We build small camera drones and sell them from a web catalogue to film crews, survey teams and keen pilots. They now ask for a long-range FPV quadcopter with seven-inch propellers that films far from the pilot.

1. Volume: 300 a year, in small lots.
2. It carries a 410 g six-cell pack (25.2 V full, XT60 plug, 75 mm long or more) under the customer's 20 x 2 mm straps, and a 150 g action camera at the nose on a screwed mount.
3. Each of the four rotors gives 25 N at full throttle.
4. At full load it cruises for at least 15 minutes.
5. Control and digital video reach several kilometres, and it reports its position.
6. The pilot's camera is a standard 19 mm type with an M2 thread in each side. It can be set from level to at least 35° up. No propeller shows within a view 90° wide.
7. Without pack and action camera, but with its propellers on and at any angle, it fits a case 480 x 420 x 100 mm inside.
8. It weighs no more than 650 g without the battery.
9. It flies in dry weather up to 40 °C and lands on bare ground. No wire may touch flat ground.
10. The battery plug takes a pull of 40 N when the pack is unplugged.
11. Flight settings and video settings are reached by USB-C cable with the body closed.
12. A customer can replace one broken arm with hand tools and a soldering iron, without buying a new frame.
13. Price: upper middle. Customers compare prices, but a craft lost far away costs them more than the difference.
14. We have two assemblers with hand tools. There is money for a few small two-part moulds, none with slides.

---

**What full throttle does to the craft**

I allow 660 g for the craft. With the pack and action camera it weighs 1,220 g, or 12.0 N. Four rotors at 25 N lift with 100 N, about 8.4 g. The pack then presses on its deck with 34 N and the action camera on the nose with 12 N; I design for 37 N and 14 N, as a lighter craft climbs harder. Without the action camera the pack even reaches 100 N x 410 / 1,070 = 38 N. In a hover each rotor gives only 3.0 N.

Hovering on four 178 mm discs takes about 84 W ideally, so I count on 170 W from the pack, plus 10 W for the radios. A 410 g pack at 150 Wh/kg holds 61 Wh. Four fifths of that lasts about 16 minutes.

**Keeping the propellers out of the picture**

A square layout is the simplest. The case allows motors 242 mm apart each way. With the lens where I want it, the clear view, measured in plan, is then 82° with the camera level and 78° at full tilt. The camera would have to stand further out, where a crash hits first.

I spread the motors sideways instead: 243 mm across and 197 mm fore and aft. The clear view is 105° level and about 100° at 40° of tilt. Front and rear discs still pass 19 mm apart. The swept envelope is 421 x 375 mm.

**Arms that come out one at a time**

A frame cut in one piece is light and has no joints, but one broken arm scraps it. I use four separate arms, clamped between a 3 mm main plate and a 4 mm bottom plate by two M3 screws each. The roots are mitred along the centre line, 0.2 mm apart. The arms are flat, so a left arm is a right arm turned over.

The rear arm is the worst, with 115 mm free beyond the plates. In 6 mm T700 carbon laminate (70 GPa), 25 N bends it 0.9 mm. At the outer screw hole, 25 N x 122 mm over a net section of 8.2 x 6 mm gives 62 MPa, against about 600 MPa. A 4 mm arm would be strong enough but would bend 3.1 mm.

**Where twelve motor leads can go**

The obvious way is along the top of each arm. There the plate's ear is 11.4 mm wide with a 5.7 mm screw head in its middle, which leaves 2.9 mm on each side. Three 2 mm leads side by side need 6.2 mm.

So the leads drop through a slot in the motor pad, inside a soft collar, and run under the arm in taped nylon channels. They cross the belly in a closed pan and rise through nylon combs into the speed controller. Carbon is sharp and conducts, so their path is laid clear of its bare edges. The outer arm screws end 1 mm inside the bottom plate, clear of the leads. The price is that changing an arm means unsoldering three leads.

**Motor and propeller**

The rotor is driven directly. A 1300 rpm/V winding gives 60 / (2π x 1300) = 7.3 mN m an ampere, so the 0.30 N m peak takes 41 A, or about 42 A with the no-load current. The motor is rated for 0.14 N m, and a hover needs about 0.04 N m.

The wound stator, magnets and 6 x 12 x 4 mm bearings are bought. The base and bell cap are turned from 7075-T6, the flux ring from steel and the shaft from stainless 420. The lower bearing carries the thrust against a shoulder in the base. A 1 mm O-ring squeezed to 0.8 mm preloads the pair.

The propeller is PA6-GF30, held by an M5 lock nut. Grooves in the cap's seat bite into its hub.

**A body that feeds air and holds straps**

Eight 28 mm standoffs carry a 2.5 mm carbon top plate with a rubber pad. The bay has to hold two boards on a 30.5 mm square, the cables over them and the strap ways under the deck.

There are three strap ways. A 75 mm pack centred 30 mm behind the middle lies over the two rear ones. Its moment of 410 x 30 = 12,300 g mm nearly balances the action camera's 150 x 91.5 = 13,700 g mm. Without that camera the pack moves forward.

Air enters the side pods, passes the speed controller and leaves by vents at the rear. The video unit stands on 2 mm spacers with its ribs over a window in the floor.

The action camera can't be screwed to the cage roof itself, so a printed mount stands there on three M2 screws. Its three fingers take the two under the camera, with an M5 screw and lock nut across them. The roof screws' heads reach 1 mm under the outer fingers, so the fingers are grooved to let heads and driver pass. The mount ends 76.5 mm up, lower than the video antennas.

The pilot's camera turns on two M2 screws that squeeze silicone washers. A chin bar and the cage roof are its stops. The video antennas splay from the tail, the GPS lies under a thin honeycomb, and the tips of the receiver's dipole stick out on both sides, clear of the carbon.

**Making 300 a year**

- Plates and arms are routed from sheet, with no tooling.
- Covers, camera cage, action camera mount, tail, belly pan and small holders are printed in PA12 powder. The covers have strap troughs and standoff eyes inside, which would need slides in a mould.
- Arm guards are printed in TPU powder. Moulded, their two forms would take two more tools.
- Propellers and lead channels are injection moulded in small two-part tools. The two USB flaps are pressed in silicone.

**Boards and supply**

Each speed controller channel is rated for 55 A in a burst, against 42 A. Four motors draw about 169 A together, and the plug allows 180 A in a burst. A 1000 µF capacitor close behind the board is wired across its supply. A shunt lets the flight controller limit the throttle, as the motor path has no fuse.

**Order of assembly and service**

The inner arm screws stand in the bottom plate as dowels. Arms, main plate and standoffs stack on them. Guards and motors follow, then the leads, channels and belly pan. The speed controller comes down with plug and capacitor already soldered on, and the motor leads are soldered from above. Flight controller, nose, tail and receiver table follow, then covers, top plate and action camera mount. Propellers go on last, after a test without them.

To change an arm, the owner lifts off the top plate, receiver antenna, side cover and flight controller and unsolders three leads. The belly pan, lead channels, motor and two arm screws come off from outside.

**Check against the brief**

1. Volume: not shown yet. Every process suits 300 a year, but the assemblers' time for each craft is still to be taken.
2. Payload: met. The pack has two straps, and the action camera has a mount screwed to the cage roof. The strap ways are 21.5 x 2.5 mm. 38 N amid the deck's longest span, 57.5 mm, gives at most about 50 MPa, and 14 N on the nose about 13 MPa in the main plate, against about 600 MPa.
3. 25 N a rotor: to be tested, and probably missed. Ideally it takes 510 W of air power, and 0.30 N m at 21,500 rpm is 675 W. The propeller would have to reach 76 %, which is high for this size. Motor and propeller must be chosen anew as a pair that shows 25 N on a thrust stand at 45 A or less, a quarter of the plug's 180 A, and at the voltage the pack still holds with all four at full throttle. Such a pair, with leads that fit the arm's slot, is still to be found; it may weigh more.
4. Cruise: to be tested; about 16 minutes by the sum above.
5. Radio reach: to be tested. GPS is fitted, and the two-way control link sends the position back.
6. Camera: met, with 0 to 40° of tilt and a clear view of 100° at the worst tilt.
7. Case: met, at 421 x 375 x 83 mm.
8. Mass: probably missed. The drawn pieces come to about 610 g with the camera mount, leads and cables to 35 g and the parts on the two boards to 15 g. That makes 660 g, 10 g too many. Where these 10 g can come off is still to be worked out, and more must go if the new motors and propellers are heavier. The craft is to be weighed with them, and must stay within 650 g.
9. Ground: met. The belly pan stands 10 mm up and the lead channels 14 mm. Heat is to be tested: in a hard climb I estimate about 125 °C on the speed controller, and only with moving air. That board reports its temperature over the DShot lines, and the flight controller is set to hold back the throttle when it nears the weakest part's rating.
10. Plug pull: met. Two ears of the tail hold the plug's flange. 20 N at half their 8.3 mm depth bends each by about 13 MPa, or 16 MPa with the rounded corner. Doubled for the sharp root that is 32 MPa, against about 45 MPa for printed PA12.
11. USB: met. Both sockets lie behind flaps, in windows of 13 x 7 mm; a USB-C plug's body is at most 12.35 x 6.5 mm.
12. Arm change: met, but it is a bench job.
13. Price: not costed. Parts and labour must be added up and set against rivals' prices before release.
14. Tooling and labour: missed in part. No mould has slides, but there are five, which is more than a few. The bottom plate's press nuts are drawn in with a screw, but for the motors the assemblers need a small press and a balancing machine besides hand tools. Motors and propellers must be bought finished, which leaves three moulds and neither machine.

Weak spots:
- With about 74 g at its end, a rear arm rings near 96 Hz. In a loaded hover the rotors turn at about 124 Hz, so cutting the thrust by two fifths brings them to that resonance. The arm's thickness must be worked out anew with the new motors, to keep it clear of hover and cruise.
- Thrust reaches the lower bearing through the O-ring, so the rotor rises slightly at full throttle. The bought motors must have no soft part in that path.
- The dipole's tips stand less than 7 mm from the rear propeller discs. They need a place further off.

The model that follows still lacks the new motors and propellers, the saving in mass and the cures for these weak spots. All hold up its release.

design.py (build123d, millimetres) builds the pieces and their assembly, and ends with product, the parts list, where each made piece names the folder of its shop programs. Its other words: bodies: what moves as one, the first standing still; joins: how the copies of a body hold; joints: a tree, each at 0 in the pose drawn; holds_by: the pair that keeps a setting, or hand, or load; stops: copies that meet at the end of a range; cables: drawn only; order: each copy with the way it comes from, and how far; show: about six seconds of the product at work; limbs: a latch, tab or flap that bends as part of its piece; carries: the load of its use; yearly: how many are made in a year; spec: the ratings, loads, sizes and flows of such a product; drives: what moves each axis; tools: tool points with their payload; balances: it walks, flies, swims or balances. Part 1 of 2:

FILE: design.py
"""Seven-inch long-range FPV quadcopter. x to the right, y forward, z up; the origin lies on the floor, midway between the motors."""
import functools
import math

from build123d import *


# ---------------------------------------------------------------- levels
ARM_Z = 18  # underside of the arms, on the feet of the guards
ARM_T = 6
PLATE_T, BOTTOM_T = 3, 4  # main and bottom plate
BAY = 28  # height of the electronics bay
TOP_T = 2.5
PAD_T = 1
PLATE_Z, BOTTOM_Z = ARM_Z + ARM_T, ARM_Z - BOTTOM_T
FLOOR_Z = PLATE_Z + PLATE_T  # floor of the bay: z = 0 of all that stands in it
DECK = BAY + TOP_T + PAD_T
M2_CLEAR, M3_CLEAR, CLINCH_HOLE, COUNTERSINK = 2.2, 3.2, 4.2, 6.72
INSERT_D, INSERT_L = 3, 4  # M2 heat-set insert
NUT_SINK_D, NUT_SINK = 6.6, 2.5  # the outer screws and their nuts end 1 inside the bottom plate, clear of the motor leads

# ---------------------------------------------------------------- arms: x outward along the arm, from the motor's axis
MOTOR_X, MOTOR_Y = 121.5, 98.5
FRONT = dict(y=MOTOR_Y, angle=22.5, outer=97, inner=123, lobe=1)  # outer, inner: its two screws, from the motor
REAR = dict(y=-MOTOR_Y, angle=-41.5, outer=122, inner=150, lobe=-1)
NECK_HALF, ROOT_HALF = 4.9, 5.7
ROOT_GAP = 0.1  # each root ends so far from the centre line
EAR = 7  # the plates reach so far beyond the outer screw
MOTOR_PAD = [(-19.5, -NECK_HALF, 6), (-6.3, -14.5, 14), (7.5, -14.5, 14), (14.5, -5.5, 12), (14.5, 1.6, 3),
             (25.3, 8.2, 3), (14.8, 14.5, 14), (-6.3, 14.5, 14), (-19.5, NECK_HALF, 6)]  # x, y, corner radius
MOTOR_PCD = 19  # four M3: the mounting face of a 2807 motor
SHAFT_RELIEF = 8
LEAD_SLOT = (-11, 6.8, 9)  # middle, length, width: the motor leads drop through the pad, in a collar of the guard
GUARD_WALL, GUARD_PLAY, GUARD_FLOOR, GUARD_END = 1.4, 0.1, 3, -18.3
SLEEVE_D = 4.5  # the motor screws clamp the arm through sleeves in the guard's soft floor
FOOT_D, FOOT_TIP_D, FOOT_WALL = 12, 9, 2

# ---------------------------------------------------------------- way of the motor leads: z from the arms' underside
LEAD_D, LEAD_BEND, LEAD_PITCH, LEAD_DROP_X = 2, 6.1, 2.1, -10  # 18 AWG, three side by side
LEAD_UNDER, LEAD_LOW = -1.9, -5.3  # their middle under an arm, and under the bottom plate
LANE_X, LANE_PITCH = 17, 2.3  # where they run along the belly
PROTECTOR = (26, 9, 4, 1)  # length, width, height, wall
PAN_DEPTH, PAN_WALL, PAN_HALF, DUCT_HALF, DUCT_L = 8, 1.4, 22.2, 5, 17
PAN_SCREWS, PAN_SINK = [(0, 21), (0, 38)], 2
COMB, COMB_FLANGE = (4.4, 24.4), (3.3, 1.2)  # its slot in the main plate; how far its flange reaches outward, and how high

# ---------------------------------------------------------------- body, in plan
NOSE_Y, DECK_FRONT, DECK_REAR, TAIL_Y = 108, 67, -95, -127.5
POD_HALF, BULGE_HALF = 25.2, 18.8
COVER_WALL, RIM, COVER_PLAY = 1.5, 1, 0.15
COVER_LEVELS = (BAY + TOP_T, 27.5, 24, 20.5, 0)
COVER_ROWS = [  # y, then the half width at each level
    (DECK_FRONT, 12.1, 12.4, 12.4, 12.4, 12.6), (62, 12.3, 14.4, 15, 15.4, 18), (55.5, 12.6, 17.2, 17.9, 18.4, 20.8),
    (49.5, 12.9, 17.6, 18.4, 19.4, 24.4), (45, 13.1, 17.9, 20.4, POD_HALF, POD_HALF), (9, 14.2, 17.9, 20.4, POD_HALF, POD_HALF),
    (3.6, 14.3, 17.9, 20, 21.2, 22.4), (-5.5, 14.3, 17.6, 19.8, 19.8, 25.2), (-14.5, 14.3, 15.1, 15.4, 15.4, 15.9),
    (-18, 14.3, 14.6, 14.6, 14.6, 14.7), (-28.6, 14.3, 14.6, 14.6, 14.6, 14.7), (-36, 14.5, 16.7, BULGE_HALF, BULGE_HALF, BULGE_HALF),
    (-70, 14.6, 16.7, BULGE_HALF, BULGE_HALF, BULGE_HALF), (DECK_REAR, 14.7, 15.1, 15.2, 15.2, 15.4)]
STRAP_W, STRAP_T, GUIDE_WALL = 21.5, 2.5, 1.2  # each way for a battery strap takes 20 x 2 hook-and-loop webbing
STRAP_SLIT_Y, GUIDE_Z = 27.5, 24.5  # the slits beside the deck, and the floor of each way under the top plate
STRAP_TUNNELS_Y, TUNNEL_Z = (-16.5, -49.5), 21.2  # two more ways open in the upright sides, under the pack
COVER_PINS, PIN_D = [(14, 59), (11.5, -24.5), (14.2, -82)], 2  # key each cover's lower edge into the main plate
SKIRT = (-38, -68, 17.1, 2.5)  # from y, to y, x of the plate's edge, depth: here the cover reaches down beside the plate
INTAKE, INTAKE_Z = [(18.2, 49.6), (22, 52), (26.5, 47.5), (23.6, 44.2), (17.6, 47.8)], 15  # mouth of each side pod
REAR_VENT = (14.9, 17.5, 3, 19)  # x from, x to, z from, z to: in the front of the video bay
USB_WINDOW = (30.3, 13, 12.1, 7)  # y, length, z from, height
VIDEO_WINDOW = (-46.5, 13, 4.5, 7)  # y, length, z from, height
VIDEO_FLAP_Y, VIDEO_FLAP_SEAT = -48, 1.2  # the wall is so thin behind its barb
NAIL_WINDOW = (-58.8, 8.2)  # y, length: a vent, where a nail gets behind the flap's rear end
LOUVRE_Y, LOUVRE_PITCH, LOUVRES, LOUVRE = -66.5, 5, 6, (3, 13, 1.5)  # beside the video unit: length, height, z from
FLAP_L, FLAP_T, FLAP_TAB = 20, 1, 11.4
FLAP_GRIP, FLAP_BARB = 0.3, 0.7  # neck and barb, beyond each long edge of the window
LEASH_W, ANCHOR_D, USB_ANCHOR_Z, VIDEO_ANCHOR_Z = 5, 2, 3.3, 17.5  # each flap hangs on a stud through the cover
USB_FOLD_Z, VIDEO_FOLD_Z, VIDEO_PORT_Z = USB_ANCHOR_Z + 4, VIDEO_ANCHOR_Z - 2.5, VIDEO_WINDOW[2] + VIDEO_WINDOW[3] / 2
SIGHT_Y = 64.7  # open hole at the front of the deck
STANDOFF_AF, STANDOFF_THREAD = 5, 9  # hexagon bar
EYE_D, EYE_AF, EYE_H = 8, 5.3, 7  # printed eyes that slide over a standoff and keep it from turning
MID_POST, REAR_POST = (9.2, -32), (9.2, -89.5)

# ---------------------------------------------------------------- electronics
STACK_Y, STACK_PITCH, GROMMET_HOLE = 28, 30.5, 4.2  # the 30.5 x 30.5 M3 flight stack pattern
BOARD_T, GROMMET_FLANGE, STACK_NUT = 1.6, 2.8, 2.4  # the lock nuts squeeze each flange from 3
GROMMET_H = BOARD_T + 2 * GROMMET_FLANGE
ESC_Z = STACK_NUT + GROMMET_FLANGE
FC_Z = ESC_Z + GROMMET_H
ESC_HALF, ESC_FRONT, ESC_REAR, BOARD_R = 22, 19, -23, 4
FC_HALF = 19
PHASE_X, PHASE_PITCH, PHASE_HOLE = 20, 3.9, 1.6
BATTERY_PAD, BATTERY_HOLE = (4.4, -19.9), 3.6
CAPACITOR_PAD, CAPACITOR_HOLE = (1, -21.7), 0.8
SOCKET_DEPTH, SOCKET_H, PLUG_OUT = 4.25, 2.95, 1.6  # JST SH, side entry
ESC_SOCKET = (8, 0, 16.1, 0)  # ways, x, y, turn; the mouth looks along +y at a turn of 0
HARNESS_SOCKET, VIDEO_SOCKET, TAIL_SOCKET = ESC_SOCKET, (6, 7, -15, 180), (10, -4.9, -15, 180)  # on the flight controller
USB_AT = (15.4, USB_WINDOW[0] - STACK_Y)
VIDEO_Y, VIDEO_SIZE, VIDEO_H, VIDEO_PITCH = -53.5, 33, 10.5, 25.5  # the 25.5 x 25.5 M2 video unit pattern
VIDEO_Z = 2  # it stands on spacers, ribs down, over a window in the main plate
CAPACITOR_D, CAPACITOR_L, CAPACITOR_Y, CAPACITOR_Z = 10, 20, -0.5, 7
BUZZER_D, BUZZER_H, BUZZER_Y = 9, 5.5, -30.6
RECEIVER, RECEIVER_Y, RECEIVER_SOCKET = (18, 11, 3.2), -79, (-3, 2.5)
HOLDER_POST, HOLDER_TOP, HOLDER_T = (12, -75), 19, 1.2
DIPOLE_Y, DIPOLE_HALF, DIPOLE_HUB = -70, 30, (10, 3.8)
DIPOLE_Z = HOLDER_TOP + DIPOLE_HUB[1] / 2

# ---------------------------------------------------------------- nose
CAGE_HALF, CHEEK_T, ROOF_T, PRONG_Y, CAGE_BEVEL = 12.4, 2.05, 2.5, 111.3, 2.8
CAMERA_Y, CAMERA_Z, CAMERA_W, TILT = 98.5, 11.45, 19, 40  # a 19 mm micro camera, M2 at each side
LENS_D, LENS_L = 18.6, 16.2
DAMPER_D, DAMPER_T = 9, 1
CAGE_FEET = [(9.4, 85), (9.4, 71)]
ROOF_HOLES, ROOF_SLOT = [(-8.7, 98.2), (8.7, 98.2), (0, 85)], (8.2, 82.3)
ROOF_INSERT_Z = DECK - ROOF_T - INSERT_L  # an insert is set from below under each roof hole
MOUNT_T, MOUNT_Y, MOUNT_AXIS, M5_CLEAR = 2.5, 91.5, 11, 5.3  # action camera's mount: thickness of its foot, place and height of its M5 screw over the roof
FINGER_T, FINGER_PITCH, FINGER_HALF = 3, 6.2, 7  # its three fingers stand astride the two under the camera
FINGERS_HALF = FINGER_PITCH + FINGER_T / 2

# ---------------------------------------------------------------- tail
TAIL_PLAN = [(15.2, DECK_REAR - COVER_PLAY, 0), (14.4, -106, 0), (12.7, TAIL_Y, 2.5)]
SLOPE_END, HOOD_Z, HOOD_T = -105.5, 16, 1.2
CELL_PITCH, CELL_WEB, CELL_FIELD, CELL_Y = 4.6, 1, (19.2, 18), -115.3
GPS, GPS_Z = (18, 18, 5), 9.6
XT60 = (15.6, 16, 8.1)  # AMASS XT60E1-M, the male with a panel flange
XT60_FLANGE, XT60_HOLES = (27, 3, 3), 20.5  # width, thickness, how far behind the mouth
TAIL_FOOT = (10.8, -113)
SLOPE_HOLE = (11.1, -99.5)
ANTENNA_SEAT, ANTENNA_SPLAY, ANTENNA_RISE, ANTENNA_SPIGOT = (5, -98.5, 24.5), 22, 30, 4.6

# ---------------------------------------------------------------- 2807 motor: z from the arm's top face
BELL_D, RING_BORE, RING_Z = 33.2, 31.2, (5, 14.8)
STATOR_D, STATOR_BORE, STATOR_Z, STATOR_H, SLOTS = 28, 14, 6, 7, 12
YOKE_R, SHOE_R, TOOTH_W, COIL_END = 8.6, 13, 2.2, 1.8
POLES, AIR_GAP, MAGNET_ARC = 14, 0.2, 20
MAGNET_NOTCH, MAGNET_TOOTH = 5.5, 2  # the cap's spigot ends in a comb that sets the magnets on their pitch
SEAT_GROOVES, SEAT_GROOVE = 12, 0.4  # radial vees, so that the seat bites into the propeller's hub
BEARING = (6, 12, 4)  # MR126ZZ
BEARING_Z = (2.5, 9)
BASE_D, BASE_T, BASE_TUBE_D, BASE_WAIST_D, SCALLOP = 30, 3.5, 15.2, 10.8, (14.5, 6.5)
CAP_UNDER, CAP_TOP, CAP_WINDOW, SPOKES, SPOKE_W = 15.5, 20, (6.6, 13.8, 1.6), 6, 2
SHAFT_END, SHAFT_TIP, COLLAR_D, THREAD_FROM, TAIL_THREAD = 1.7, 35.5, 7.6, 25, 5.5
PRESS, RING_PRESS, BEARING_PRESS, SLIP, GLUE = 0.035, 0.03, 0.01, 0.01, 0.05  # on the diameter; the cap's press holds the shaft against the propeller's lock nut
WASHER = (3.2, 9, 0.8)  # DIN 9021 M3
PROPELLER_WASHER = (5.3, 10, 1)  # ISO 7089 M5, black: spreads the nut's load on the hub

# ---------------------------------------------------------------- 7 x 4 three-blade propeller
HUB_D, HUB_H, HUB_BORE, BLADES = 13, 7, 5.1, 3  # for an M5 shaft
PROPELLER_PLASTIC = "PA6-GF30"
BLADE_EDGE = 0.6  # land at both edges
BLADE_ROWS = [  # radius, leading edge y, trailing edge y, height of the leading edge, pitch angle, thickness
    (4.5, -4.2, 4.2, 5.5, 25, 2.6), (11.5, -6.8, 6.2, 6.6, 24, 2.4), (18.5, -8.2, 7.9, 7.3, 23, 2.25), (25.5, -8.85, 8.9, 7.6, 22, 2.1),
    (32.5, -9.1, 9.25, 7.6, 21.5, 2), (39.5, -9, 9.3, 7.6, 21, 1.85), (46.5, -8.65, 9.2, 7.5, 19.5, 1.75), (53.5, -8.05, 9.05, 7.3, 17.3, 1.6),
    (60.5, -7.2, 8.85, 7.1, 15.3, 1.5), (67.5, -6.1, 8.6, 6.9, 13.8, 1.4), (74.5, -4.6, 8.3, 6.7, 12.5, 1.3), (80.5, -2.7, 8, 6.5, 11.6, 1.2),
    (85.7, 0.3, 7.7, 6.2, 10.9, 1.1), (88.5, 4.6, 7.5, 5.7, 10.5, 1)]
AEROFOIL = [(0, 0), (0.06, 0.5), (0.16, 0.85), (0.32, 1), (0.55, 0.85), (0.8, 0.45), (1, 0)]  # along the chord, share of the thickness

UP = (Align.CENTER, Align.CENTER, Align.MIN)
DOWN = (Align.CENTER, Align.CENTER, Align.MAX)


# ================================================================ sketches and places
def rounded(corners):
    """A polygon through (x, y, corner radius)."""
    area = sum(a[0] * b[1] - b[0] * a[1] for a, b in zip(corners, corners[1:] + corners[:1]))
    with BuildSketch(mode=Mode.PRIVATE) as sketch:
        Polygon(*[c[:2] for c in corners[::1 if area > 0 else -1]], align=None)
        for x, y, radius in (c for c in corners if c[2:] and c[2]):
            fillet(sketch.vertices().sort_by_distance((x, y, 0))[0], radius)
    return sketch.sketch


def both(points):
    """Points of the right side, followed by their mirror images on the left."""
    return [*points, *[(-p[0], *p[1:]) for p in reversed(points)]]


def square(pitch, y=0):
    return both([(pitch / 2, y + pitch / 2), (pitch / 2, y - pitch / 2)])


def section(profile):
    """A (radius, z) profile, ready to revolve about z."""
    return Plane.XZ * rounded(profile)


def on_arm(arm, x, y=0):
    """Where a point of a right-hand arm lies in plan."""
    turn = math.radians(arm["angle"])
    return MOTOR_X + x * math.cos(turn) - y * math.sin(turn), arm["y"] + x * math.sin(turn) + y * math.cos(turn)


def ear(arm):
    """The two corners of a plate's ear on that arm, front one first."""
    return [(*on_arm(arm, EAR - arm["outer"], y), 3) for y in (ROOT_HALF, -ROOT_HALF)]


def along_arm(arm, x, across):
    """Where, along a right-hand arm, the line so far off its axis reaches that x."""
    turn = math.radians(arm["angle"])
    return (x - MOTOR_X + across * math.sin(turn)) / math.cos(turn)


def protector_places(arm):
    """End to end, from the belly pan's duct to the guard."""
    mouth, pitch = EAR - arm["outer"] + DUCT_L, PROTECTOR[0] + 0.2
    return [mouth + (k + 0.5) * pitch for k in range(int((GUARD_END - mouth) / pitch))]


def eye_bores(places):
    with BuildSketch(mode=Mode.PRIVATE) as sketch:
        with Locations(*places):
            RegularPolygon(EYE_AF / 2, 6, major_radius=False)
    return sketch.sketch


def deck_half(y):
    """Half width of the top plate, between the rims of the covers."""
    for (y0, x0, *_), (y1, x1, *_) in zip(COVER_ROWS, COVER_ROWS[1:]):
        if y >= y1:
            return x0 + (x1 - x0) * (y - y0) / (y1 - y0) - RIM


def deck_outline(grow=0, past=0):
    ys = (DECK_FRONT, 45, 9, -28.6, DECK_REAR)
    return rounded(both([(deck_half(y) + grow, y + past * ((y == DECK_FRONT) - (y == DECK_REAR))) for y in ys]))


def strap_slit(side):
    """Where a battery strap passes the edge of the deck."""
    front, rear = STRAP_SLIT_Y + STRAP_W / 2, STRAP_SLIT_Y - STRAP_W / 2
    return rounded([(side * (deck_half(y) + out), y) for y, out in ((front, 0.3), (front, STRAP_T), (rear, STRAP_T), (rear, 0.3))])


OUTER_SCREWS = both([on_arm(arm, -arm["outer"]) for arm in (FRONT, REAR)])
INNER_SCREWS = both([on_arm(arm, -arm["inner"]) for arm in (FRONT, REAR)])
POSTS = both([MID_POST, REAR_POST])
STANDOFFS = INNER_SCREWS + POSTS
MOTOR_HOLES = square(MOTOR_PCD / math.sqrt(2))
HOLDER_SCREWS = both([HOLDER_POST])
INSERTS = both(CAGE_FEET) + both([TAIL_FOOT]) + HOLDER_SCREWS
PHASE_PADS = both([(PHASE_X, (2.5 - k) * PHASE_PITCH) for k in range(6)])


# ================================================================ frame
# Plates and arms are cut from T700 carbon laminate and from nothing else: at 70 GPa, 25 N bend a rear arm 0.9, it rings at 96 Hz, and its outer hole bears 62 of 600 MPa.
CARBON_SHEET, LISTED_AS = "T700 carbon fibre laminate", "phenolic laminate"


def arm_blank(arm):
    root = lambda y: (along_arm(arm, ROOT_GAP, y), y, 1)  # mitred on the centre line
    pad = [(x, y * arm["lobe"], r) for x, y, r in MOTOR_PAD][::arm["lobe"]]
    shank = EAR - arm["outer"]
    with BuildPart() as part:
        extrude(rounded([*pad, (shank, ROOT_HALF), root(ROOT_HALF), root(-ROOT_HALF), (shank, -ROOT_HALF)]), ARM_T)
        with BuildSketch():
            with Locations(*MOTOR_HOLES, (-arm["outer"], 0), (-arm["inner"], 0)):
                Circle(M3_CLEAR / 2)
            Circle(SHAFT_RELIEF / 2)
            with Locations((LEAD_SLOT[0], 0)):
                RectangleRounded(*LEAD_SLOT[1:], 1.7)
        extrude(amount=ARM_T, mode=Mode.SUBTRACT)
    return part.part


def make_front_arm():
    return arm_blank(FRONT)


def make_rear_arm():
    return arm_blank(REAR)


def make_main_plate():
    """Lies on the arm roots and carries everything from the camera to the battery plug."""
    front, rear = FRONT["outer"], REAR["outer"]
    edge = [(CAGE_HALF, NOSE_Y - 1, 3), (CAGE_HALF, DECK_FRONT, 6), (*on_arm(FRONT, -front - 13, ROOT_HALF), 4), *ear(FRONT),
            (*on_arm(FRONT, -front - 9.8, -ROOT_HALF), 1.5), (25, 45), (25, 9, 2), (22.2, 3.6, 1.5),
            (*on_arm(REAR, -rear - 11.8, ROOT_HALF), 4), *ear(REAR), (*on_arm(REAR, -rear - 14, -ROOT_HALF), 2.6),
            (14.6, -18), (14.6, -28.6, 2), (SKIRT[2], -33.1, 2), (SKIRT[2], SKIRT[1] - 1.5, 1.2), (18.5, SKIRT[1] - 3.5, 1), (15.3, DECK_REAR), *TAIL_PLAN[1:]]
    with BuildPart() as part:
        extrude(rounded(both(edge)), PLATE_T)
        with BuildSketch():
            with Locations(*OUTER_SCREWS, *STANDOFFS, *square(STACK_PITCH, STACK_Y), (0, BUZZER_Y)):
                Circle(M3_CLEAR / 2)
            with Locations(*INSERTS, *square(VIDEO_PITCH, VIDEO_Y), *both(COVER_PINS)):
                Circle(M2_CLEAR / 2)
            with Locations((0, SIGHT_Y)):
                Circle(3)
            with Locations(*both([(PHASE_X, STACK_Y)])):  # for the lead combs
                SlotOverall(COMB[1], COMB[0], rotation=90)
            with Locations(*both([(6, STACK_Y)])):  # air for the speed controller
                RectangleRounded(8, 18, 2.5)
            with Locations((0, VIDEO_Y)):  # bares the video unit's ribs to the air under the belly
                RectangleRounded(18, 29, 4)
            with Locations((0, DECK_REAR - 6)):  # lets out the air that has passed over it
                RectangleRounded(9, 14, 2.5)
        extrude(amount=PLATE_T, mode=Mode.SUBTRACT)
    return part.part


def bottom_outline():
    edge = [(*on_arm(FRONT, -FRONT["inner"] - 1, ROOT_HALF), 4), *ear(FRONT), (*on_arm(FRONT, -FRONT["inner"] + 1, -ROOT_HALF), 3),
            (*on_arm(REAR, -REAR["inner"] - 2.5, ROOT_HALF), 6), *ear(REAR), (*on_arm(REAR, -REAR["inner"] + 1, -ROOT_HALF), 4)]
    return rounded(both(edge))


def make_bottom_plate():
    """Clamps the arm roots from below; z = 0 lies on the arms, and z points to the belly"""
    with BuildPart() as part:
        extrude(bottom_outline(), BOTTOM_T)
        with BuildSketch():
            with Locations(*INNER_SCREWS):
                Circle(M3_CLEAR / 2)
            with Locations(*PAN_SCREWS):
                Circle(CLINCH_HOLE / 2)
        extrude(amount=BOTTOM_T, mode=Mode.SUBTRACT)
        with Locations(*[(x, y, BOTTOM_T) for x, y in OUTER_SCREWS]):
            CounterBoreHole(CLINCH_HOLE / 2, NUT_SINK_D / 2, NUT_SINK)
    return part.part


def make_top_plate():
    with BuildPart() as part:
        extrude(deck_outline(), TOP_T)
        with BuildSketch():
            with Locations((0, SIGHT_Y)):
                Circle(M3_CLEAR / 2)
            for y in (36, 16, -15.5, -49, -72):  # lightening triangles under the pad
                for x in (1, -1):
                    add(rounded([(x * 1.3, y, 1.2), (x * 9.5, y + 8.5, 1.2), (x * 9.5, y - 8.5, 1.2)]))
        extrude(amount=TOP_T, mode=Mode.SUBTRACT)
        with Locations(*[(x, y, TOP_T) for x, y in STANDOFFS]):  # for ISO 10642 M3
            CounterSinkHole(M3_CLEAR / 2, COUNTERSINK / 2, counter_sink_angle=90)
    return part.part


def make_battery_pad():
    with BuildPart() as part:
        extrude(deck_outline(RIM), PAD_T)
        for side in (1, -1):
            extrude(strap_slit(side), PAD_T, mode=Mode.SUBTRACT)
        with BuildSketch():  # open to the front, where a web would tear
            SlotCenterPoint((0, DECK_FRONT), (0, SIGHT_Y), M3_CLEAR)
        extrude(amount=PAD_T, mode=Mode.SUBTRACT)
    return part.part


def make_standoff():
    with BuildPart() as part:
        with BuildSketch():
            RegularPolygon(STANDOFF_AF / 2, 6, major_radius=False)
        extrude(amount=BAY)
        face = STANDOFF_AF / 2 - 0.1
        revolve(section([(0, 0), (face, 0), (face + 1, 1), (face + 1, BAY - 1), (face, BAY), (0, BAY)]), Axis.Z, mode=Mode.INTERSECT)
        Cylinder(2.5 / 2, BAY, align=UP, mode=Mode.SUBTRACT)
        with Locations((0, 0, 0), (0, 0, BAY - STANDOFF_THREAD)):  # M3
            Cylinder(3 / 2, STANDOFF_THREAD, align=UP, mode=Mode.SUBTRACT)
    return part.part


def pad_outline(hand, grow):
    """The arm's pad with a piece of its neck, grown all round."""
    with BuildSketch(mode=Mode.PRIVATE) as sketch:
        add(rounded([(x, y * hand, r) for x, y, r in [*MOTOR_PAD, (-30, NECK_HALF, 0), (-30, -NECK_HALF, 0)]]))
        offset(amount=grow)
    return sketch.sketch


def lead_way():
    """The way of three leads through a guard: down its collar, round a saddle that covers the edge of the arm's slot, and out along the arm."""
    half, saddle = LEAD_D / 2 + 0.15, LEAD_BEND - LEAD_D / 2 - 0.15
    side = [(LEAD_DROP_X + half, ARM_T - 0.2), (LEAD_DROP_X - half, ARM_T - 0.2), (LEAD_DROP_X - half, LEAD_UNDER + half, saddle),
            (GUARD_END, LEAD_UNDER + half), (GUARD_END, -GUARD_FLOOR), (LEAD_DROP_X + half, -GUARD_FLOOR)]
    with BuildPart(mode=Mode.PRIVATE) as part:
        extrude(Plane.XZ * rounded(side), LEAD_PITCH + half + 0.1, both=True)
    return part.part


def guard(hand):
    """Bumper round the arm's pad, with the foot under it and a collar that lines the lead slot, printed in TPU powder. z = 0 is the arm's underside."""
    drop = ARM_Z - GUARD_FLOOR
    with BuildPart() as part:
        extrude(Pos(0, 0, -GUARD_FLOOR) * pad_outline(hand, GUARD_PLAY + GUARD_WALL), GUARD_FLOOR + ARM_T)
        extrude(pad_outline(hand, GUARD_PLAY), ARM_T, mode=Mode.SUBTRACT)
        split(bisect_by=Plane.YZ.offset(GUARD_END))
        with Locations((0, 0, -ARM_Z)):
            Cone(FOOT_TIP_D / 2, FOOT_D / 2, drop, align=UP)
        fillet(part.edges().sort_by(Axis.Z)[0], 1.5)
        with Locations((0, 0, FOOT_WALL - ARM_Z)):
            Cone(FOOT_TIP_D / 2 - FOOT_WALL, FOOT_D / 2 - FOOT_WALL, ARM_Z - FOOT_WALL, align=UP, mode=Mode.SUBTRACT)
        with BuildSketch():
            with Locations(*MOTOR_HOLES):
                Circle(SLEEVE_D / 2)
        extrude(amount=-GUARD_FLOOR, mode=Mode.SUBTRACT)
        with BuildSketch():
            with Locations((LEAD_SLOT[0], 0)):
                RectangleRounded(LEAD_SLOT[1] - 2 * GUARD_PLAY, LEAD_SLOT[2] - 2 * GUARD_PLAY, 1.6)
        extrude(amount=ARM_T - 0.2)
        add(lead_way(), mode=Mode.SUBTRACT)
    return part.part


def make_guard_a():
    return guard(1)


def make_guard_b():
    return guard(-1)


def make_wire_protector():
    """A channel for three leads, taped under the arm"""
    length, width, height, wall = PROTECTOR
    with BuildPart() as part:
        Box(length, width, height, align=DOWN)
        chamfer(part.edges().filter_by(Axis.X).group_by(Axis.Z)[0], 0.8)
        Box(length, width - 2 * wall - 0.4, height - wall, align=DOWN, mode=Mode.SUBTRACT)
    return part.part


def duct():
    """The ramp by which an arm's leads sink into the belly pan; x = 0 is the end of the plate's ear."""
    _, _, height, wall = PROTECTOR
    ramp = lambda high, low: rounded([(0, 0), (DUCT_L, 0), (DUCT_L, -high), (DUCT_L - 2, -high), (6, -low), (0, -low)])
    with BuildPart(mode=Mode.PRIVATE) as part:
        extrude(Plane.XZ * ramp(height + 0.2, PAN_DEPTH), DUCT_HALF, both=True)
        extrude(Plane.XZ * ramp(height - wall, PAN_DEPTH - PAN_WALL), DUCT_HALF - PAN_WALL, both=True, mode=Mode.SUBTRACT)
    return part.part


def make_belly_pan():
    """A skid that shuts the twelve motor leads in. Its walls stand on the bottom plate and the arms, so no landing presses on a lead. z = 0 is the arms' underside"""
    def outline(inset):
        half = DUCT_HALF - inset
        front = [on_arm(FRONT, *p) for p in ((-FRONT["inner"] - 1, half), (EAR - FRONT["outer"], half), (EAR - FRONT["outer"], -half))]
        rear = [on_arm(REAR, *p) for p in ((EAR - REAR["outer"], half), (EAR - REAR["outer"], -half), (1 - REAR["inner"], -half))]
        waist = [(*on_arm(arm, along_arm(arm, PAN_HALF - inset, y), y), 4 + inset) for arm, y in ((FRONT, -half), (REAR, half))]
        return rounded(both(front + waist + rear))

    with BuildPart() as part:
        extrude(outline(0), -PAN_DEPTH)
        extrude(outline(PAN_WALL), PAN_WALL - PAN_DEPTH, mode=Mode.SUBTRACT)
        with BuildSketch():
            add(bottom_outline())
            offset(amount=1.2, kind=Kind.INTERSECTION)
            add(outline(-1), mode=Mode.INTERSECT)
        extrude(amount=-BOTTOM_T, mode=Mode.SUBTRACT)
        for arm in (FRONT, REAR):
            right = Pos(*on_arm(arm, EAR - arm["outer"])) * Rot(0, 0, arm["angle"]) * duct()
            add([right, mirror(right, Plane.YZ, mode=Mode.PRIVATE)])
        with Locations(*[(x, y, -PAN_DEPTH) for x, y in PAN_SCREWS]):
            Cylinder(4.6, PAN_DEPTH - BOTTOM_T, align=UP)
            Cylinder(3.1, PAN_SINK, align=UP, mode=Mode.SUBTRACT)
            Hole(M3_CLEAR / 2)
        with Locations(*INNER_SCREWS):  # for the driver
            Hole(3)
    return part.part


def make_lead_comb():
    """Lines a slot of the main plate and stands six tinned leads on the pitch of the speed controller's holes; its flange backs the pod's wall"""
    (width, length), (reach, height) = COMB, COMB_FLANGE
    with BuildPart() as part:
        with BuildSketch():
            SlotOverall(length - 0.2, width - 0.2, rotation=90)
        extrude(amount=-PLATE_T)
        with Locations((reach, 0, 0)):
            Box(reach + width / 2 - 0.1, length, height, align=(Align.MAX, Align.CENTER, Align.MIN))
        with GridLocations(0, PHASE_PITCH, 1, 6):
            Hole(LEAD_D / 2 + 0.15)
    return part.part


# ================================================================ covers
def cover_skin(wall):
    """The right half of the faceted body; with a wall, the room inside it."""
    rows, faces = COVER_ROWS, []
    for k, (y, *widths) in enumerate(rows):
        near = [rows[j] for j in (k - 1, k + 1) if 0 <= j < len(rows)]
        points = []
        for level, (x, z) in enumerate(zip(widths, COVER_LEVELS)):
            along = min(max(abs((row[level + 1] - x) / (row[0] - y)) for row in near), 0.9)
            across = max(abs((widths[j] - x) / (COVER_LEVELS[j] - z)) for j in (level - 1, level + 1) if 0 <= j < len(widths))
            points.append((x - wall * math.sqrt(1 + along ** 2 + min(across, 1) ** 2), y, z))
        middle = -1 if wall else 0
        faces.append(Face(Wire.make_polygon([(middle, y, COVER_LEVELS[0]), *points, (middle, y, 0)])))
    with BuildPart(mode=Mode.PRIVATE) as part:
        loft(faces, ruled=True)
    return part.part


def slit_guide(wall):
    """The way from a slit to the middle of the deck, curved so that a strap's end turns under the top plate; with a wall, the trough round it."""
    faces = []
    for y in (STRAP_SLIT_Y + STRAP_W / 2 + wall, STRAP_SLIT_Y - STRAP_W / 2 - wall):
        x, inner, top = deck_half(y) + STRAP_T + wall, 0.2 if wall else -1, BAY if wall else DECK
        faces.append(Plane.XZ.offset(-y) * rounded([(inner, top), (inner, GUIDE_Z - wall), (x, GUIDE_Z - wall, 3.4 + wall), (x, top)]))
    with BuildPart(mode=Mode.PRIVATE) as part:
        loft(faces, ruled=True)
    return part.part


def strap_tunnel(y, wall):
    """The way from a mouth in the upright side, up a ramp and under the top plate; with a wall, the block round it, whose saddle hands the strap's pull to that plate."""
    inner, floor = 0.2 if wall else -1, [(5, GUIDE_Z - wall), (12.5, TUNNEL_Z - wall), (POD_HALF, TUNNEL_Z - wall)]
    roof = [(POD_HALF, BAY)] if wall else [(POD_HALF, TUNNEL_Z + STRAP_T), (13.4, TUNNEL_Z + STRAP_T), (5.5, BAY - 0.6), (4.5, BAY)]
    with BuildPart(mode=Mode.PRIVATE) as part:
        extrude(Plane.XZ.offset(-y) * rounded([(inner, GUIDE_Z - wall), *floor, *roof, (inner, BAY)]), STRAP_W / 2 + wall, both=True)
    return part.part


@functools.cache
def side_cover():
    """What the two covers share, as on the right: the shell, its eyes for the standoffs, its keys in the main plate, vents and ways for straps."""
    skin, eyes = cover_skin(0), [p for p in STANDOFFS if p[0] > 0]
    with BuildPart() as lugs:
        for places, d, z, height in ((eyes, EYE_D, BAY - EYE_H, EYE_H), (COVER_PINS, 2 * PIN_D, 0, 2)):
            with BuildSketch(Plane.XY.offset(z)):
                with Locations(*places):
                    Circle(d / 2)
                    Rectangle(14, 3, align=(Align.MIN, Align.CENTER))
            extrude(amount=height)
        add([slit_guide(GUIDE_WALL), *[strap_tunnel(y, GUIDE_WALL) for y in STRAP_TUNNELS_Y]])
        add(skin, mode=Mode.INTERSECT)
    with BuildPart() as part:
        add(skin)
        add(cover_skin(COVER_WALL), mode=Mode.SUBTRACT)
        add(lugs.part)
        with Locations(*COVER_PINS):
            Cone(PIN_D / 2 - 0.2, PIN_D / 2, PLATE_T - 0.5, align=DOWN)
        front, rear, edge, depth = SKIRT
        with Locations((BULGE_HALF, (front + rear) / 2, 0)):
            Box(BULGE_HALF - edge - COVER_PLAY, front - rear, depth, align=(Align.MAX, Align.CENTER, Align.MAX))
        extrude(Pos(0, 0, BAY) * deck_outline(COVER_PLAY, 1), DECK - BAY, mode=Mode.SUBTRACT)
        extrude(eye_bores(eyes), DECK, mode=Mode.SUBTRACT)
        add([slit_guide(0), *[strap_tunnel(y, 0) for y in STRAP_TUNNELS_Y]], mode=Mode.SUBTRACT)
        extrude(Pos(0, 0, INTAKE_Z) * rounded(INTAKE), DECK, mode=Mode.SUBTRACT)
        x0, x1, z0, z1 = REAR_VENT
        with Locations(((x0 + x1) / 2, -32, z0)):
            Box(x1 - x0, 10, z1 - z0, align=UP, mode=Mode.SUBTRACT)
        with Locations((15, DIPOLE_Y, DIPOLE_Z - 0.8)):
            Box(10, 1.6, DECK, align=UP, mode=Mode.SUBTRACT)
    return part.part


def make_right_cover():
    y, length, z, height = USB_WINDOW
    with BuildPart() as part:
        add(side_cover())
        with Locations((POD_HALF, y, z)):
            Box(8, length, height, align=UP, mode=Mode.SUBTRACT)
        with Locations(Plane.YZ.offset(POD_HALF) * Pos(y, USB_ANCHOR_Z)):
            Cylinder(ANCHOR_D / 2 + 0.05, 6, mode=Mode.SUBTRACT)
        with Locations(*[(BULGE_HALF, LOUVRE_Y + k * LOUVRE_PITCH, LOUVRE[2]) for k in range(LOUVRES)]):
            Box(6, *LOUVRE[:2], align=UP, mode=Mode.SUBTRACT)
    return part.part


def make_left_cover():
    y, length, z, height = VIDEO_WINDOW
    with BuildPart() as part:
        add(mirror(side_cover(), Plane.YZ, mode=Mode.PRIVATE))
        for middle, long in ((y, length), NAIL_WINDOW):
            with Locations((-BULGE_HALF, middle, z)):
                Box(6, long, height, align=UP, mode=Mode.SUBTRACT)
        with Locations((VIDEO_FLAP_SEAT - BULGE_HALF, y, z + height / 2)):
            Box(2, length, height + 3, align=(Align.MIN, Align.CENTER, Align.CENTER), mode=Mode.SUBTRACT)
        with Locations(Plane.YZ.offset(-BULGE_HALF) * Pos(y, VIDEO_ANCHOR_Z)):
            Cylinder(ANCHOR_D / 2 + 0.05, 6, mode=Mode.SUBTRACT)
        with Locations((-BULGE_HALF, LOUVRE_Y, LOUVRE[2])):
            Box(6, *LOUVRE[:2], align=UP, mode=Mode.SUBTRACT)
    return part.part


def flap_plug(window, neck, depth):
    """What enters a window, along -z: a neck as long as the wall is thick, and a barb with a lead-in behind it."""
    _, length, _, height = window
    side = [(FLAP_GRIP, 0), (FLAP_GRIP, -neck), (FLAP_BARB, -neck - 0.1), (FLAP_BARB, -neck - 0.2), (-0.2, -depth)]
    with BuildPart(mode=Mode.PRIVATE) as part:
        extrude(Plane.XZ * rounded(both([(height / 2 + out, z) for out, z in side])), length / 2 - 0.1, both=True)
    return part.part


def flap_anchor():
    """The mushroom stud at the end of a flap's leash, along -z through the cover's wall."""
    stem, neck = ANCHOR_D / 2, COVER_WALL + 0.3
    with BuildPart(mode=Mode.PRIVATE) as part:
        revolve(section([(0, 0), (stem, 0), (stem, -neck), (stem + 0.6, -neck), (stem + 0.6, -neck - 0.3), (stem - 0.2, -neck - 1.1), (0, -neck - 1.1)]), Axis.Z)
    return part.part


def make_usb_flap():
    """Soft plug before the flight controller's USB socket, with a pull tab on the pod's shoulder and a leash below. x = 0 is the pod's side."""
    _, _, z, height = USB_WINDOW
    knee = COVER_LEVELS[3]
    with BuildPart() as part:
        with Locations((0, -2.8, z - 1.5)):
            Box(FLAP_T, FLAP_L, knee - z + 1.5, align=(Align.MIN, Align.CENTER, Align.MIN))
        add(Pos(0, 0, z + height / 2) * Rot(0, 90, 0) * flap_plug(USB_WINDOW, 2.5, 3.8))
        with Locations((0, 0, USB_ANCHOR_Z - LEASH_W / 2)):
            Box(FLAP_T, LEASH_W, z, align=(Align.MIN, Align.CENTER, Align.MIN))
        add(Pos(0, 0, USB_ANCHOR_Z) * Rot(0, 90, 0) * flap_anchor())
        tab = [(0, knee), (FLAP_T, knee), (0.7, knee + 0.8), (-4.1, 24.8), (-5.2, 26.3), (-6, 25.7), (-4.8, 24)]
        extrude(Plane.XZ * rounded(tab), FLAP_TAB / 2, both=True)
    return part.part


def make_video_flap():
    """Soft plug in the left bulge, before the video unit's USB socket, with a leash above. z points outward and x up."""
    y, _, _, height = VIDEO_WINDOW
    leash = VIDEO_ANCHOR_Z - VIDEO_PORT_Z
    with BuildPart() as part:
        with BuildSketch():
            with Locations((0, VIDEO_FLAP_Y - y)):
                RectangleRounded(height + 3, FLAP_L - 1, 1.5)
            SlotCenterPoint((leash / 2, 0), (leash, 0), LEASH_W)
        extrude(amount=FLAP_T)
        add(flap_plug(VIDEO_WINDOW, VIDEO_FLAP_SEAT + 0.05, VIDEO_FLAP_SEAT + 0.7))
        add(Pos(leash, 0, 0) * flap_anchor())
    return part.part


def make_camera_cage():
    """Two cheeks, a roof and a chin bar. The lens rests on the bar when level and meets the roof at full tilt."""
    rear, inside = DECK_FRONT + COVER_PLAY, CAGE_HALF - CHEEK_T
    with BuildPart() as part:
        side = [(rear, 0), (NOSE_Y - 1, 0), (PRONG_Y, 6, 2), (PRONG_Y, 17, 2), (NOSE_Y - 0.5, 25), (NOSE_Y - 0.5, DECK, 1), (rear, DECK)]
        extrude(Plane.YZ * rounded(side), CAGE_HALF, both=True)
        extrude(rounded(both([(inside, rear), (inside, 106.5), (CAGE_HALF - 1, 108.5), (CAGE_HALF - 1, PRONG_Y)])), DECK - ROOF_T, mode=Mode.SUBTRACT)
        with Locations((0, 105.9, 0)):
            Box(2 * CAGE_HALF - 2, 2.2, CAMERA_Z - LENS_D / 2, align=UP)
        with Locations(*both(CAGE_FEET)):
            Cylinder(2.9, INSERT_L + 2.5, align=UP)
            Cylinder(INSERT_D / 2, INSERT_L + 1, align=UP, mode=Mode.SUBTRACT)
        for y0, y1 in ((72, 91.5), (106, 115)):  # scalloped bevels along the roof
            for s in (1, -1):
                lip = [(s * (CAGE_HALF - CAGE_BEVEL), y0), (s * (CAGE_HALF - CAGE_BEVEL), y1), (s * (CAGE_HALF + 1), y1 + 4), (s * (CAGE_HALF + 1), y0 - 5)]
                foot = [(s * CAGE_HALF, y0), (s * CAGE_HALF, y1), (s * (CAGE_HALF + 1), y1 + 1), (s * (CAGE_HALF + 1), y0 - 1.3)]
                loft([Pos(0, 0, DECK) * rounded(lip), Pos(0, 0, DECK - CAGE_BEVEL) * rounded(foot)], ruled=True, mode=Mode.SUBTRACT)
        with Locations(*[(x, y, ROOF_INSERT_Z) for x, y in ROOF_HOLES]):  # three M2 for an action camera's mount
            Cylinder(2.9, INSERT_L, align=UP)
            Cylinder(INSERT_D / 2, INSERT_L + 1, align=UP, mode=Mode.SUBTRACT)
        with BuildSketch(Plane.XY.offset(DECK)):
            with Locations(*ROOF_HOLES):
                Circle(1.25)
            with Locations((0, ROOF_SLOT[1])):
                RectangleRounded(ROOF_SLOT[0], 30, 3, align=(Align.CENTER, Align.MAX))
        extrude(amount=ROOF_INSERT_Z - DECK, mode=Mode.SUBTRACT)
        with BuildSketch(Plane.YZ):
            with Locations((CAMERA_Y, CAMERA_Z)):
                Circle(M2_CLEAR / 2)
            add(rounded([(72, 10, 1.5), (86, 10, 1.5), (89, 23, 1.5), (76, 23, 1.5)]))  # vent in each cheek
        extrude(amount=CAGE_HALF, both=True, mode=Mode.SUBTRACT)
    return part.part


def make_action_mount():
    """Three fingers for an action camera, on a foot for the cage's roof inserts. Grooves let the roof screws and their driver pass. z = 0 is the roof"""
    rear, front, tip = MOUNT_Y - FINGER_HALF, MOUNT_Y + FINGER_HALF, MOUNT_AXIS + FINGER_HALF
    with BuildPart() as part:
        extrude(rounded(both([(11.6, 101.2, 2.5), (11.6, 95.5, 2), (8.6, 92, 2), (8.6, 82, 2)])), MOUNT_T)
        for x in (-FINGER_PITCH, 0, FINGER_PITCH):
            extrude(Plane.YZ.offset(x) * rounded([(rear, 0), (front, 0), (front, tip, 6), (rear, tip, 6)]), FINGER_T / 2, both=True)
        with BuildSketch(Plane.YZ):
            with Locations((MOUNT_Y, MOUNT_AXIS)):
                Circle(M5_CLEAR / 2)
        extrude(amount=FINGERS_HALF, both=True, mode=Mode.SUBTRACT)
        with Locations(*[(x, y, MOUNT_T) for x, y in ROOF_HOLES]):
            Cylinder(2.3, tip, align=UP, mode=Mode.SUBTRACT)
            Hole(M2_CLEAR / 2)
    return part.part


def make_camera_damper():
    with BuildPart() as part:
        Cylinder(DAMPER_D / 2, DAMPER_T, align=UP)
        Hole(M2_CLEAR / 2)
    return part.part


def antenna_plane(side):
    splay, rise = math.radians(ANTENNA_SPLAY), math.radians(ANTENNA_RISE)
    x, y, z = ANTENNA_SEAT
    return Plane((side * x, y, z), z_dir=(side * math.sin(splay) * math.cos(rise), -math.cos(splay) * math.cos(rise), math.sin(rise)))


def make_tail_mount():
    """Holds the two video antennas on its slope."""
    front = TAIL_PLAN[0][1]
    with BuildPart() as part:
        extrude(rounded(both(TAIL_PLAN)), DECK)
        slope = [(front - 1, DECK), (SLOPE_END, HOOD_Z), (TAIL_Y - 1, HOOD_Z), (TAIL_Y - 1, DECK)]
        extrude(Plane.YZ * rounded(slope), 20, both=True, mode=Mode.SUBTRACT)
        room = [(front, 0), (TAIL_Y + XT60[1] + 3, 0), (TAIL_Y + XT60[1] + 3, GPS_Z - 1.2), (SLOPE_END, GPS_Z - 1.2), (SLOPE_END, HOOD_Z - 3), (front, 20)]
        extrude(Plane.YZ * rounded(room), 12, both=True, mode=Mode.SUBTRACT)
        with Locations((0, CELL_Y + 5, GPS_Z)):
            Box(CELL_FIELD[0], GPS[1] + 10.6, HOOD_Z - HOOD_T - GPS_Z, align=UP, mode=Mode.SUBTRACT)
        with BuildSketch(Plane.XY.offset(HOOD_Z)):
            with Locations(*[(i * CELL_PITCH * math.sqrt(3) / 2, CELL_Y + (j + i % 2 / 2) * CELL_PITCH) for i in range(-2, 3) for j in range(-2, 3 - i % 2)]):
                RegularPolygon((CELL_PITCH - CELL_WEB) / 2, 6, major_radius=False)
            with Locations((0, CELL_Y)):
                Rectangle(*CELL_FIELD, mode=Mode.INTERSECT)
        extrude(amount=-HOOD_T, mode=Mode.SUBTRACT)
        with BuildSketch():  # pocket for the AMASS XT60E1-M, open below; the slots for its flange take the push and the pull
            with Locations((0, TAIL_Y)):
                Rectangle(XT60[0] + 0.3, 2 * XT60[1] + 8)
            width, thick, behind = XT60_FLANGE
            with Locations((0, TAIL_Y + behind + thick / 2)):
                Rectangle(width + 2, thick + 0.3)
        extrude(amount=XT60[2] + 0.2, mode=Mode.SUBTRACT)
        with BuildSketch():  # eyes for the rear standoffs
            with Locations(*both([REAR_POST])):
                Circle(EYE_D / 2)
            for s in (1, -1):
                add(rounded([(s * 9, REAR_POST[1]), (s * 13, REAR_POST[1]), (s * 13, front - 2), (s * 9, front - 2)]))
            add(eye_bores(both([REAR_POST])), mode=Mode.SUBTRACT)
        extrude(amount=EYE_H)
        with Locations(*both([TAIL_FOOT])):
            Cylinder(INSERT_D / 2, INSERT_L + 1, align=UP, mode=Mode.SUBTRACT)
        for side in (1, -1):
            with Locations(antenna_plane(side)):
                Cylinder(3.7, 10, align=UP, mode=Mode.SUBTRACT)
                Cylinder(ANTENNA_SPIGOT / 2 + 0.1, 10, align=DOWN, mode=Mode.SUBTRACT)
            with Locations(Plane((side * SLOPE_HOLE[0], SLOPE_HOLE[1], 26), z_dir=(0, -math.sqrt(3), 1))):
                Cylinder(1, 14, mode=Mode.SUBTRACT)
    return part.part


def make_capacitor_cradle():
    """Slides over the middle standoffs; a saddle for the capacitor and a ring for the buzzer"""
    with BuildPart() as part:
        with Locations((0, CAPACITOR_Y - CAPACITOR_L, 0)):
            Box(13, 14, CAPACITOR_Z, align=UP)
        with Locations(*both([MID_POST])):
            Cylinder(EYE_D / 2, BAY - EYE_H - 0.1, align=UP)
        extrude(eye_bores(both([MID_POST])), BAY, mode=Mode.SUBTRACT)
        with Locations((0, BUZZER_Y, 0)):
            Cylinder(BUZZER_D / 2 + 1.4, BUZZER_H - 1, align=UP)
            Hole(BUZZER_D / 2 + 0.1)
        with Locations(Plane.XZ.offset(-CAPACITOR_Y).shift_origin((0, CAPACITOR_Y, CAPACITOR_Z))):
            Cylinder(CAPACITOR_D / 2 + 0.05, CAPACITOR_L + 0.1, align=UP, mode=Mode.SUBTRACT)
    return part.part


def make_receiver_holder():
    """A table that comes down over the leads. The receiver and the hub of the dipole lie on it, with their plugs open to above"""
    (x, y), under, rear = HOLDER_POST, HOLDER_TOP - HOLDER_T, RECEIVER_Y - RECEIVER[1] / 2
    with BuildPart() as part:
        with Locations(*HOLDER_SCREWS):
            Cylinder(2.8, INSERT_L + 2.5, align=UP)
            Box(2.4, 4.6, HOLDER_TOP, align=UP)
            Cylinder(INSERT_D / 2, INSERT_L + 1, align=UP, mode=Mode.SUBTRACT)
        top = [(DIPOLE_HUB[0] / 2 + 1.4, DIPOLE_Y + 3.2), (DIPOLE_HUB[0] / 2 + 1.4, y + 4), (x + 1.2, y + 2.3), (x + 1.2, y - 2.3), (RECEIVER[0] / 2 + 1.4, y - 5), (RECEIVER[0] / 2 + 1.4, rear)]
        extrude(Pos(0, 0, under) * rounded(both(top)), HOLDER_T + 2)
        with Locations((0, DIPOLE_Y, HOLDER_TOP)):
            Box(DIPOLE_HUB[0] + 0.3, DIPOLE_HUB[1] + 0.2, 5, align=UP, mode=Mode.SUBTRACT)
        with Locations((0, DIPOLE_Y, DIPOLE_Z - 0.8)):
            Box(20, 1.6, 5, align=UP, mode=Mode.SUBTRACT)
        with Locations((0, RECEIVER_Y, HOLDER_TOP)):
            Box(RECEIVER[0] + 0.3, RECEIVER[1] + 0.3, 5, align=UP, mode=Mode.SUBTRACT)
    return part.part


# ================================================================ motor and propeller
def make_motor_base():
    """A cross with four M3 holes, and the tube that carries the stator outside and the two bearings inside."""
    seat, top = (BEARING[1] - BEARING_PRESS) / 2, BEARING_Z[1] + BEARING[2]
    with BuildPart() as part:
        revolve(section([
            (seat + 0.3, 0), (BASE_D / 2, 0), (BASE_D / 2, BASE_T - 1), (BASE_D / 2 - 1, BASE_T), (BASE_TUBE_D / 2, BASE_T),
            (BASE_TUBE_D / 2, STATOR_Z), (STATOR_BORE / 2, STATOR_Z), (STATOR_BORE / 2, top - 0.3), (STATOR_BORE / 2 - 0.3, top),
            (seat + 0.3, top), (seat, top - 0.3), (seat, BEARING_Z[1]), (BASE_WAIST_D / 2, BEARING_Z[1]),
            (BASE_WAIST_D / 2, BEARING_Z[0] + BEARING[2]), (seat, BEARING_Z[0] + BEARING[2]), (seat, 0.3)]), Axis.Z)
        with PolarLocations(SCALLOP[0], 4):
            Cylinder(SCALLOP[1], BASE_T, align=UP, mode=Mode.SUBTRACT)
        with Locations(*MOTOR_HOLES):  # M3
            Cylinder(3 / 2, BASE_T, align=UP, mode=Mode.SUBTRACT)
    return part.part


def stator_sketch():
    with BuildSketch(mode=Mode.PRIVATE) as sketch:
        Circle(STATOR_D / 2)
        Circle(SHOE_R, mode=Mode.SUBTRACT)
        with PolarLocations(SHOE_R, SLOTS, start_angle=180 / SLOTS):
            Rectangle(4, 1.4, mode=Mode.SUBTRACT)
        with PolarLocations((YOKE_R + SHOE_R) / 2, SLOTS):
            Rectangle(SHOE_R - YOKE_R + 0.6, TOOTH_W)
        Circle(YOKE_R)
        Circle((STATOR_BORE + GLUE) / 2, mode=Mode.SUBTRACT)
    return sketch.sketch


def make_stator():
    with BuildPart() as part:
        extrude(stator_sketch(), STATOR_H)
    return part.part


def make_winding():
    """Twelve coils, and the ring of links under them."""
    inner, outer = YOKE_R + 0.1, SHOE_R - 0.5
    with BuildPart(mode=Mode.PRIVATE) as coil:
        for radius, width in ((inner, 4.2), (outer, 5.8)):
            with BuildSketch(Plane.YZ.offset(radius)):
                with Locations((0, STATOR_H / 2)):
                    RectangleRounded(width, STATOR_H + 2 * COIL_END, COIL_END - 0.1)
        loft()
        with Locations((inner, 0, 0)):
            Box(20, TOOTH_W, STATOR_H, align=UP, mode=Mode.SUBTRACT)
    with BuildPart() as part:
        revolve(section([(inner + 0.5, -COIL_END - 0.2), (inner + 2.2, -COIL_END - 0.2), (inner + 2.2, -0.8), (inner + 0.5, -0.8)]), Axis.Z)
        with PolarLocations(0, SLOTS):
            add(coil.part)
    return part.part


MAGNET_TOP, SPIGOT_R = STATOR_Z + STATOR_H, (RING_BORE + RING_PRESS) / 2
CAP_PROFILE = [(BEARING[0] / 2 + 0.3, CAP_UNDER), (13.8, CAP_UNDER), (14.4, CAP_UNDER - 0.6), (14.4, MAGNET_TOP - MAGNET_TOOTH),
               (RING_BORE / 2 - 0.3, MAGNET_TOP - MAGNET_TOOTH), (SPIGOT_R, MAGNET_TOP - MAGNET_TOOTH + 0.3), (SPIGOT_R, RING_Z[1]),
               (BELL_D / 2, RING_Z[1]), (BELL_D / 2, 16), (BELL_D / 2 - 1, 17), (7.5, 18), (5.5, CAP_TOP), (BEARING[0] / 2, CAP_TOP), (BEARING[0] / 2, CAP_UNDER + 0.3)]

def cap_window():
    """One of the windows between the spokes, about +x."""
    inner, outer, corner = CAP_WINDOW
    half = math.pi / SPOKES
    apex = SPOKE_W / 2 / math.sin(half)
    with BuildSketch(mode=Mode.PRIVATE) as sketch:
        Polygon((apex, 0), (apex + 20, -20 * math.tan(half)), (apex + 20, 20 * math.tan(half)), align=None)
        Circle(outer, mode=Mode.INTERSECT)
        Circle(inner, mode=Mode.SUBTRACT)
        fillet(sketch.vertices(), corner)
    return sketch.sketch


def make_bell_cap():
    with BuildPart() as part:
        revolve(section(CAP_PROFILE), Axis.Z)
        for k in range(SPOKES):
            extrude(Rot(0, 0, k * 360 / SPOKES) * cap_window(), CAP_TOP, mode=Mode.SUBTRACT)
        with Locations((0, 0, MAGNET_TOP)), PolarLocations(RING_BORE / 2, POLES):
            Box(4, MAGNET_NOTCH, MAGNET_TOOTH, align=DOWN, mode=Mode.SUBTRACT)
        vee = Plane.YZ * rounded([(0, CAP_TOP - SEAT_GROOVE), (SEAT_GROOVE, CAP_TOP), (-SEAT_GROOVE, CAP_TOP)])
        for k in range(SEAT_GROOVES):
            extrude(Rot(0, 0, k * 360 / SEAT_GROOVES) * vee, CAP_WINDOW[0], mode=Mode.SUBTRACT)
    return part.part


def make_flux_ring():
    with BuildPart() as part:
        Cylinder(BELL_D / 2, RING_Z[1] - RING_Z[0], align=UP)
        Hole(RING_BORE / 2)
        chamfer(part.edges().filter_by(GeomType.CIRCLE).group_by(Axis.Z)[-1], 0.2)
    return part.part


def make_magnet():
    with BuildPart() as part:
        inner, outer = STATOR_D / 2 + AIR_GAP, (RING_BORE - GLUE) / 2
        revolve(Rot(0, 0, -MAGNET_ARC / 2) * section([(inner, 0), (outer, 0), (outer, STATOR_H), (inner, STATOR_H)]), Axis.Z, MAGNET_ARC)
    return part.part


def make_motor_shaft():
    """Journal that slides into the bearings, collar, press seat for the cap and M5 propeller stud; M3 in the lower end."""
    journal, seat, collar_z = (BEARING[0] - SLIP) / 2, (BEARING[0] + PRESS) / 2, BEARING_Z[1] + BEARING[2]
    with BuildPart() as part:
        revolve(section([
            (0, SHAFT_END + TAIL_THREAD + 2.75), (1.25, SHAFT_END + TAIL_THREAD + 2), (1.25, SHAFT_END + TAIL_THREAD), (1.5, SHAFT_END + TAIL_THREAD),
            (1.5, SHAFT_END), (journal - 0.3, SHAFT_END), (journal, SHAFT_END + 0.3), (journal, collar_z), (COLLAR_D / 2, collar_z),
            (COLLAR_D / 2, CAP_UNDER), (seat, CAP_UNDER), (seat, CAP_TOP - 0.6), (2.5, CAP_TOP - 0.1), (2.5, SHAFT_TIP - 0.5), (2, SHAFT_TIP), (0, SHAFT_TIP)]), Axis.Z)
    return part.part


def blade_section(radius, lead, trail, height, pitch, thick):
    """The aerofoil at one radius: three quarters of its thickness lie above the chord."""
    point = lambda share, lift: Vector(radius, lead + share * (trail - lead), height - share * (trail - lead) * math.tan(math.radians(pitch)) + lift)
    back = [point(s, BLADE_EDGE / 2 + 0.85 * t * (thick - BLADE_EDGE)) for s, t in AEROFOIL]
    face = [point(s, -BLADE_EDGE / 2 - 0.15 * t * (thick - BLADE_EDGE)) for s, t in AEROFOIL]
    shares = [s for s, _ in AEROFOIL]
    return Face(Wire([Edge.make_spline(back, parameters=shares), Edge.make_line(back[-1], face[-1]),
                      Edge.make_spline(face, parameters=shares), Edge.make_line(face[0], back[0])]))


@functools.cache
def make_propeller_cw():
    with BuildPart(mode=Mode.PRIVATE) as blade:
        loft([blade_section(*row) for row in BLADE_ROWS])
    with BuildPart() as part:
        Cone(HUB_D / 2, HUB_D / 2 - 0.1, HUB_H, align=UP)
        with PolarLocations(0, BLADES):
            add(blade.part)
        Hole(HUB_BORE / 2)
    return part.part


def make_propeller_ccw():
    with BuildPart() as part:
        add(mirror(make_propeller_cw(), Plane.YZ, mode=Mode.PRIVATE))
    return part.part


# ================================================================ boards
def make_speed_controller():
    with BuildPart() as part:
        with BuildSketch():
            with Locations((0, (ESC_FRONT + ESC_REAR) / 2)):
                RectangleRounded(2 * ESC_HALF, ESC_FRONT - ESC_REAR, BOARD_R)
            for places, hole in ((square(STACK_PITCH), GROMMET_HOLE), (PHASE_PADS, PHASE_HOLE), (both([BATTERY_PAD]), BATTERY_HOLE), (both([CAPACITOR_PAD]), CAPACITOR_HOLE)):
                with Locations(*places):
                    Circle(hole / 2, mode=Mode.SUBTRACT)
        extrude(amount=BOARD_T)
    return part.part


def make_flight_controller():
    with BuildPart() as part:
        with BuildSketch():
            RectangleRounded(2 * FC_HALF, 2 * FC_HALF, BOARD_R)
            with Locations(*square(STACK_PITCH)):
                Circle(GROMMET_HOLE / 2, mode=Mode.SUBTRACT)
        extrude(amount=BOARD_T)
    return part.part


# ================================================================ bought parts
def tube(bore, outside, height):
    with BuildPart() as part:
        Cylinder(outside / 2, height, align=UP)
        Hole(bore / 2)
    return part.part


def screw(d, length, head, key, key_depth):
    """A hexagon socket screw from the (radius, z) outline of its head."""
    with BuildPart() as part:
        revolve(section([(0, -length), (0.38 * d, -length), (d / 2, 0.12 * d - length), *head, (0, head[-1][1])]), Axis.Z)
        with BuildSketch(Plane.XY.offset(head[-1][1])):
            RegularPolygon(key / 2, 6, major_radius=False)
        extrude(amount=-key_depth, mode=Mode.SUBTRACT)
    return part.part


def make_button_screw(length, d=3, key=2):
    head = [(1.5, 0), (2.85, 0), (2.85, 0.3), (2.3, 1.1, 2), (1.25, 1.65)]  # of an M3
    return screw(d, length, [tuple(d / 3 * c for c in corner) for corner in head], key, 1.1 * d / 3)


def make_countersunk_screw(length):
    return screw(3, length, [(1.5, -1.86), (3.36, 0)], 2, 1.1)
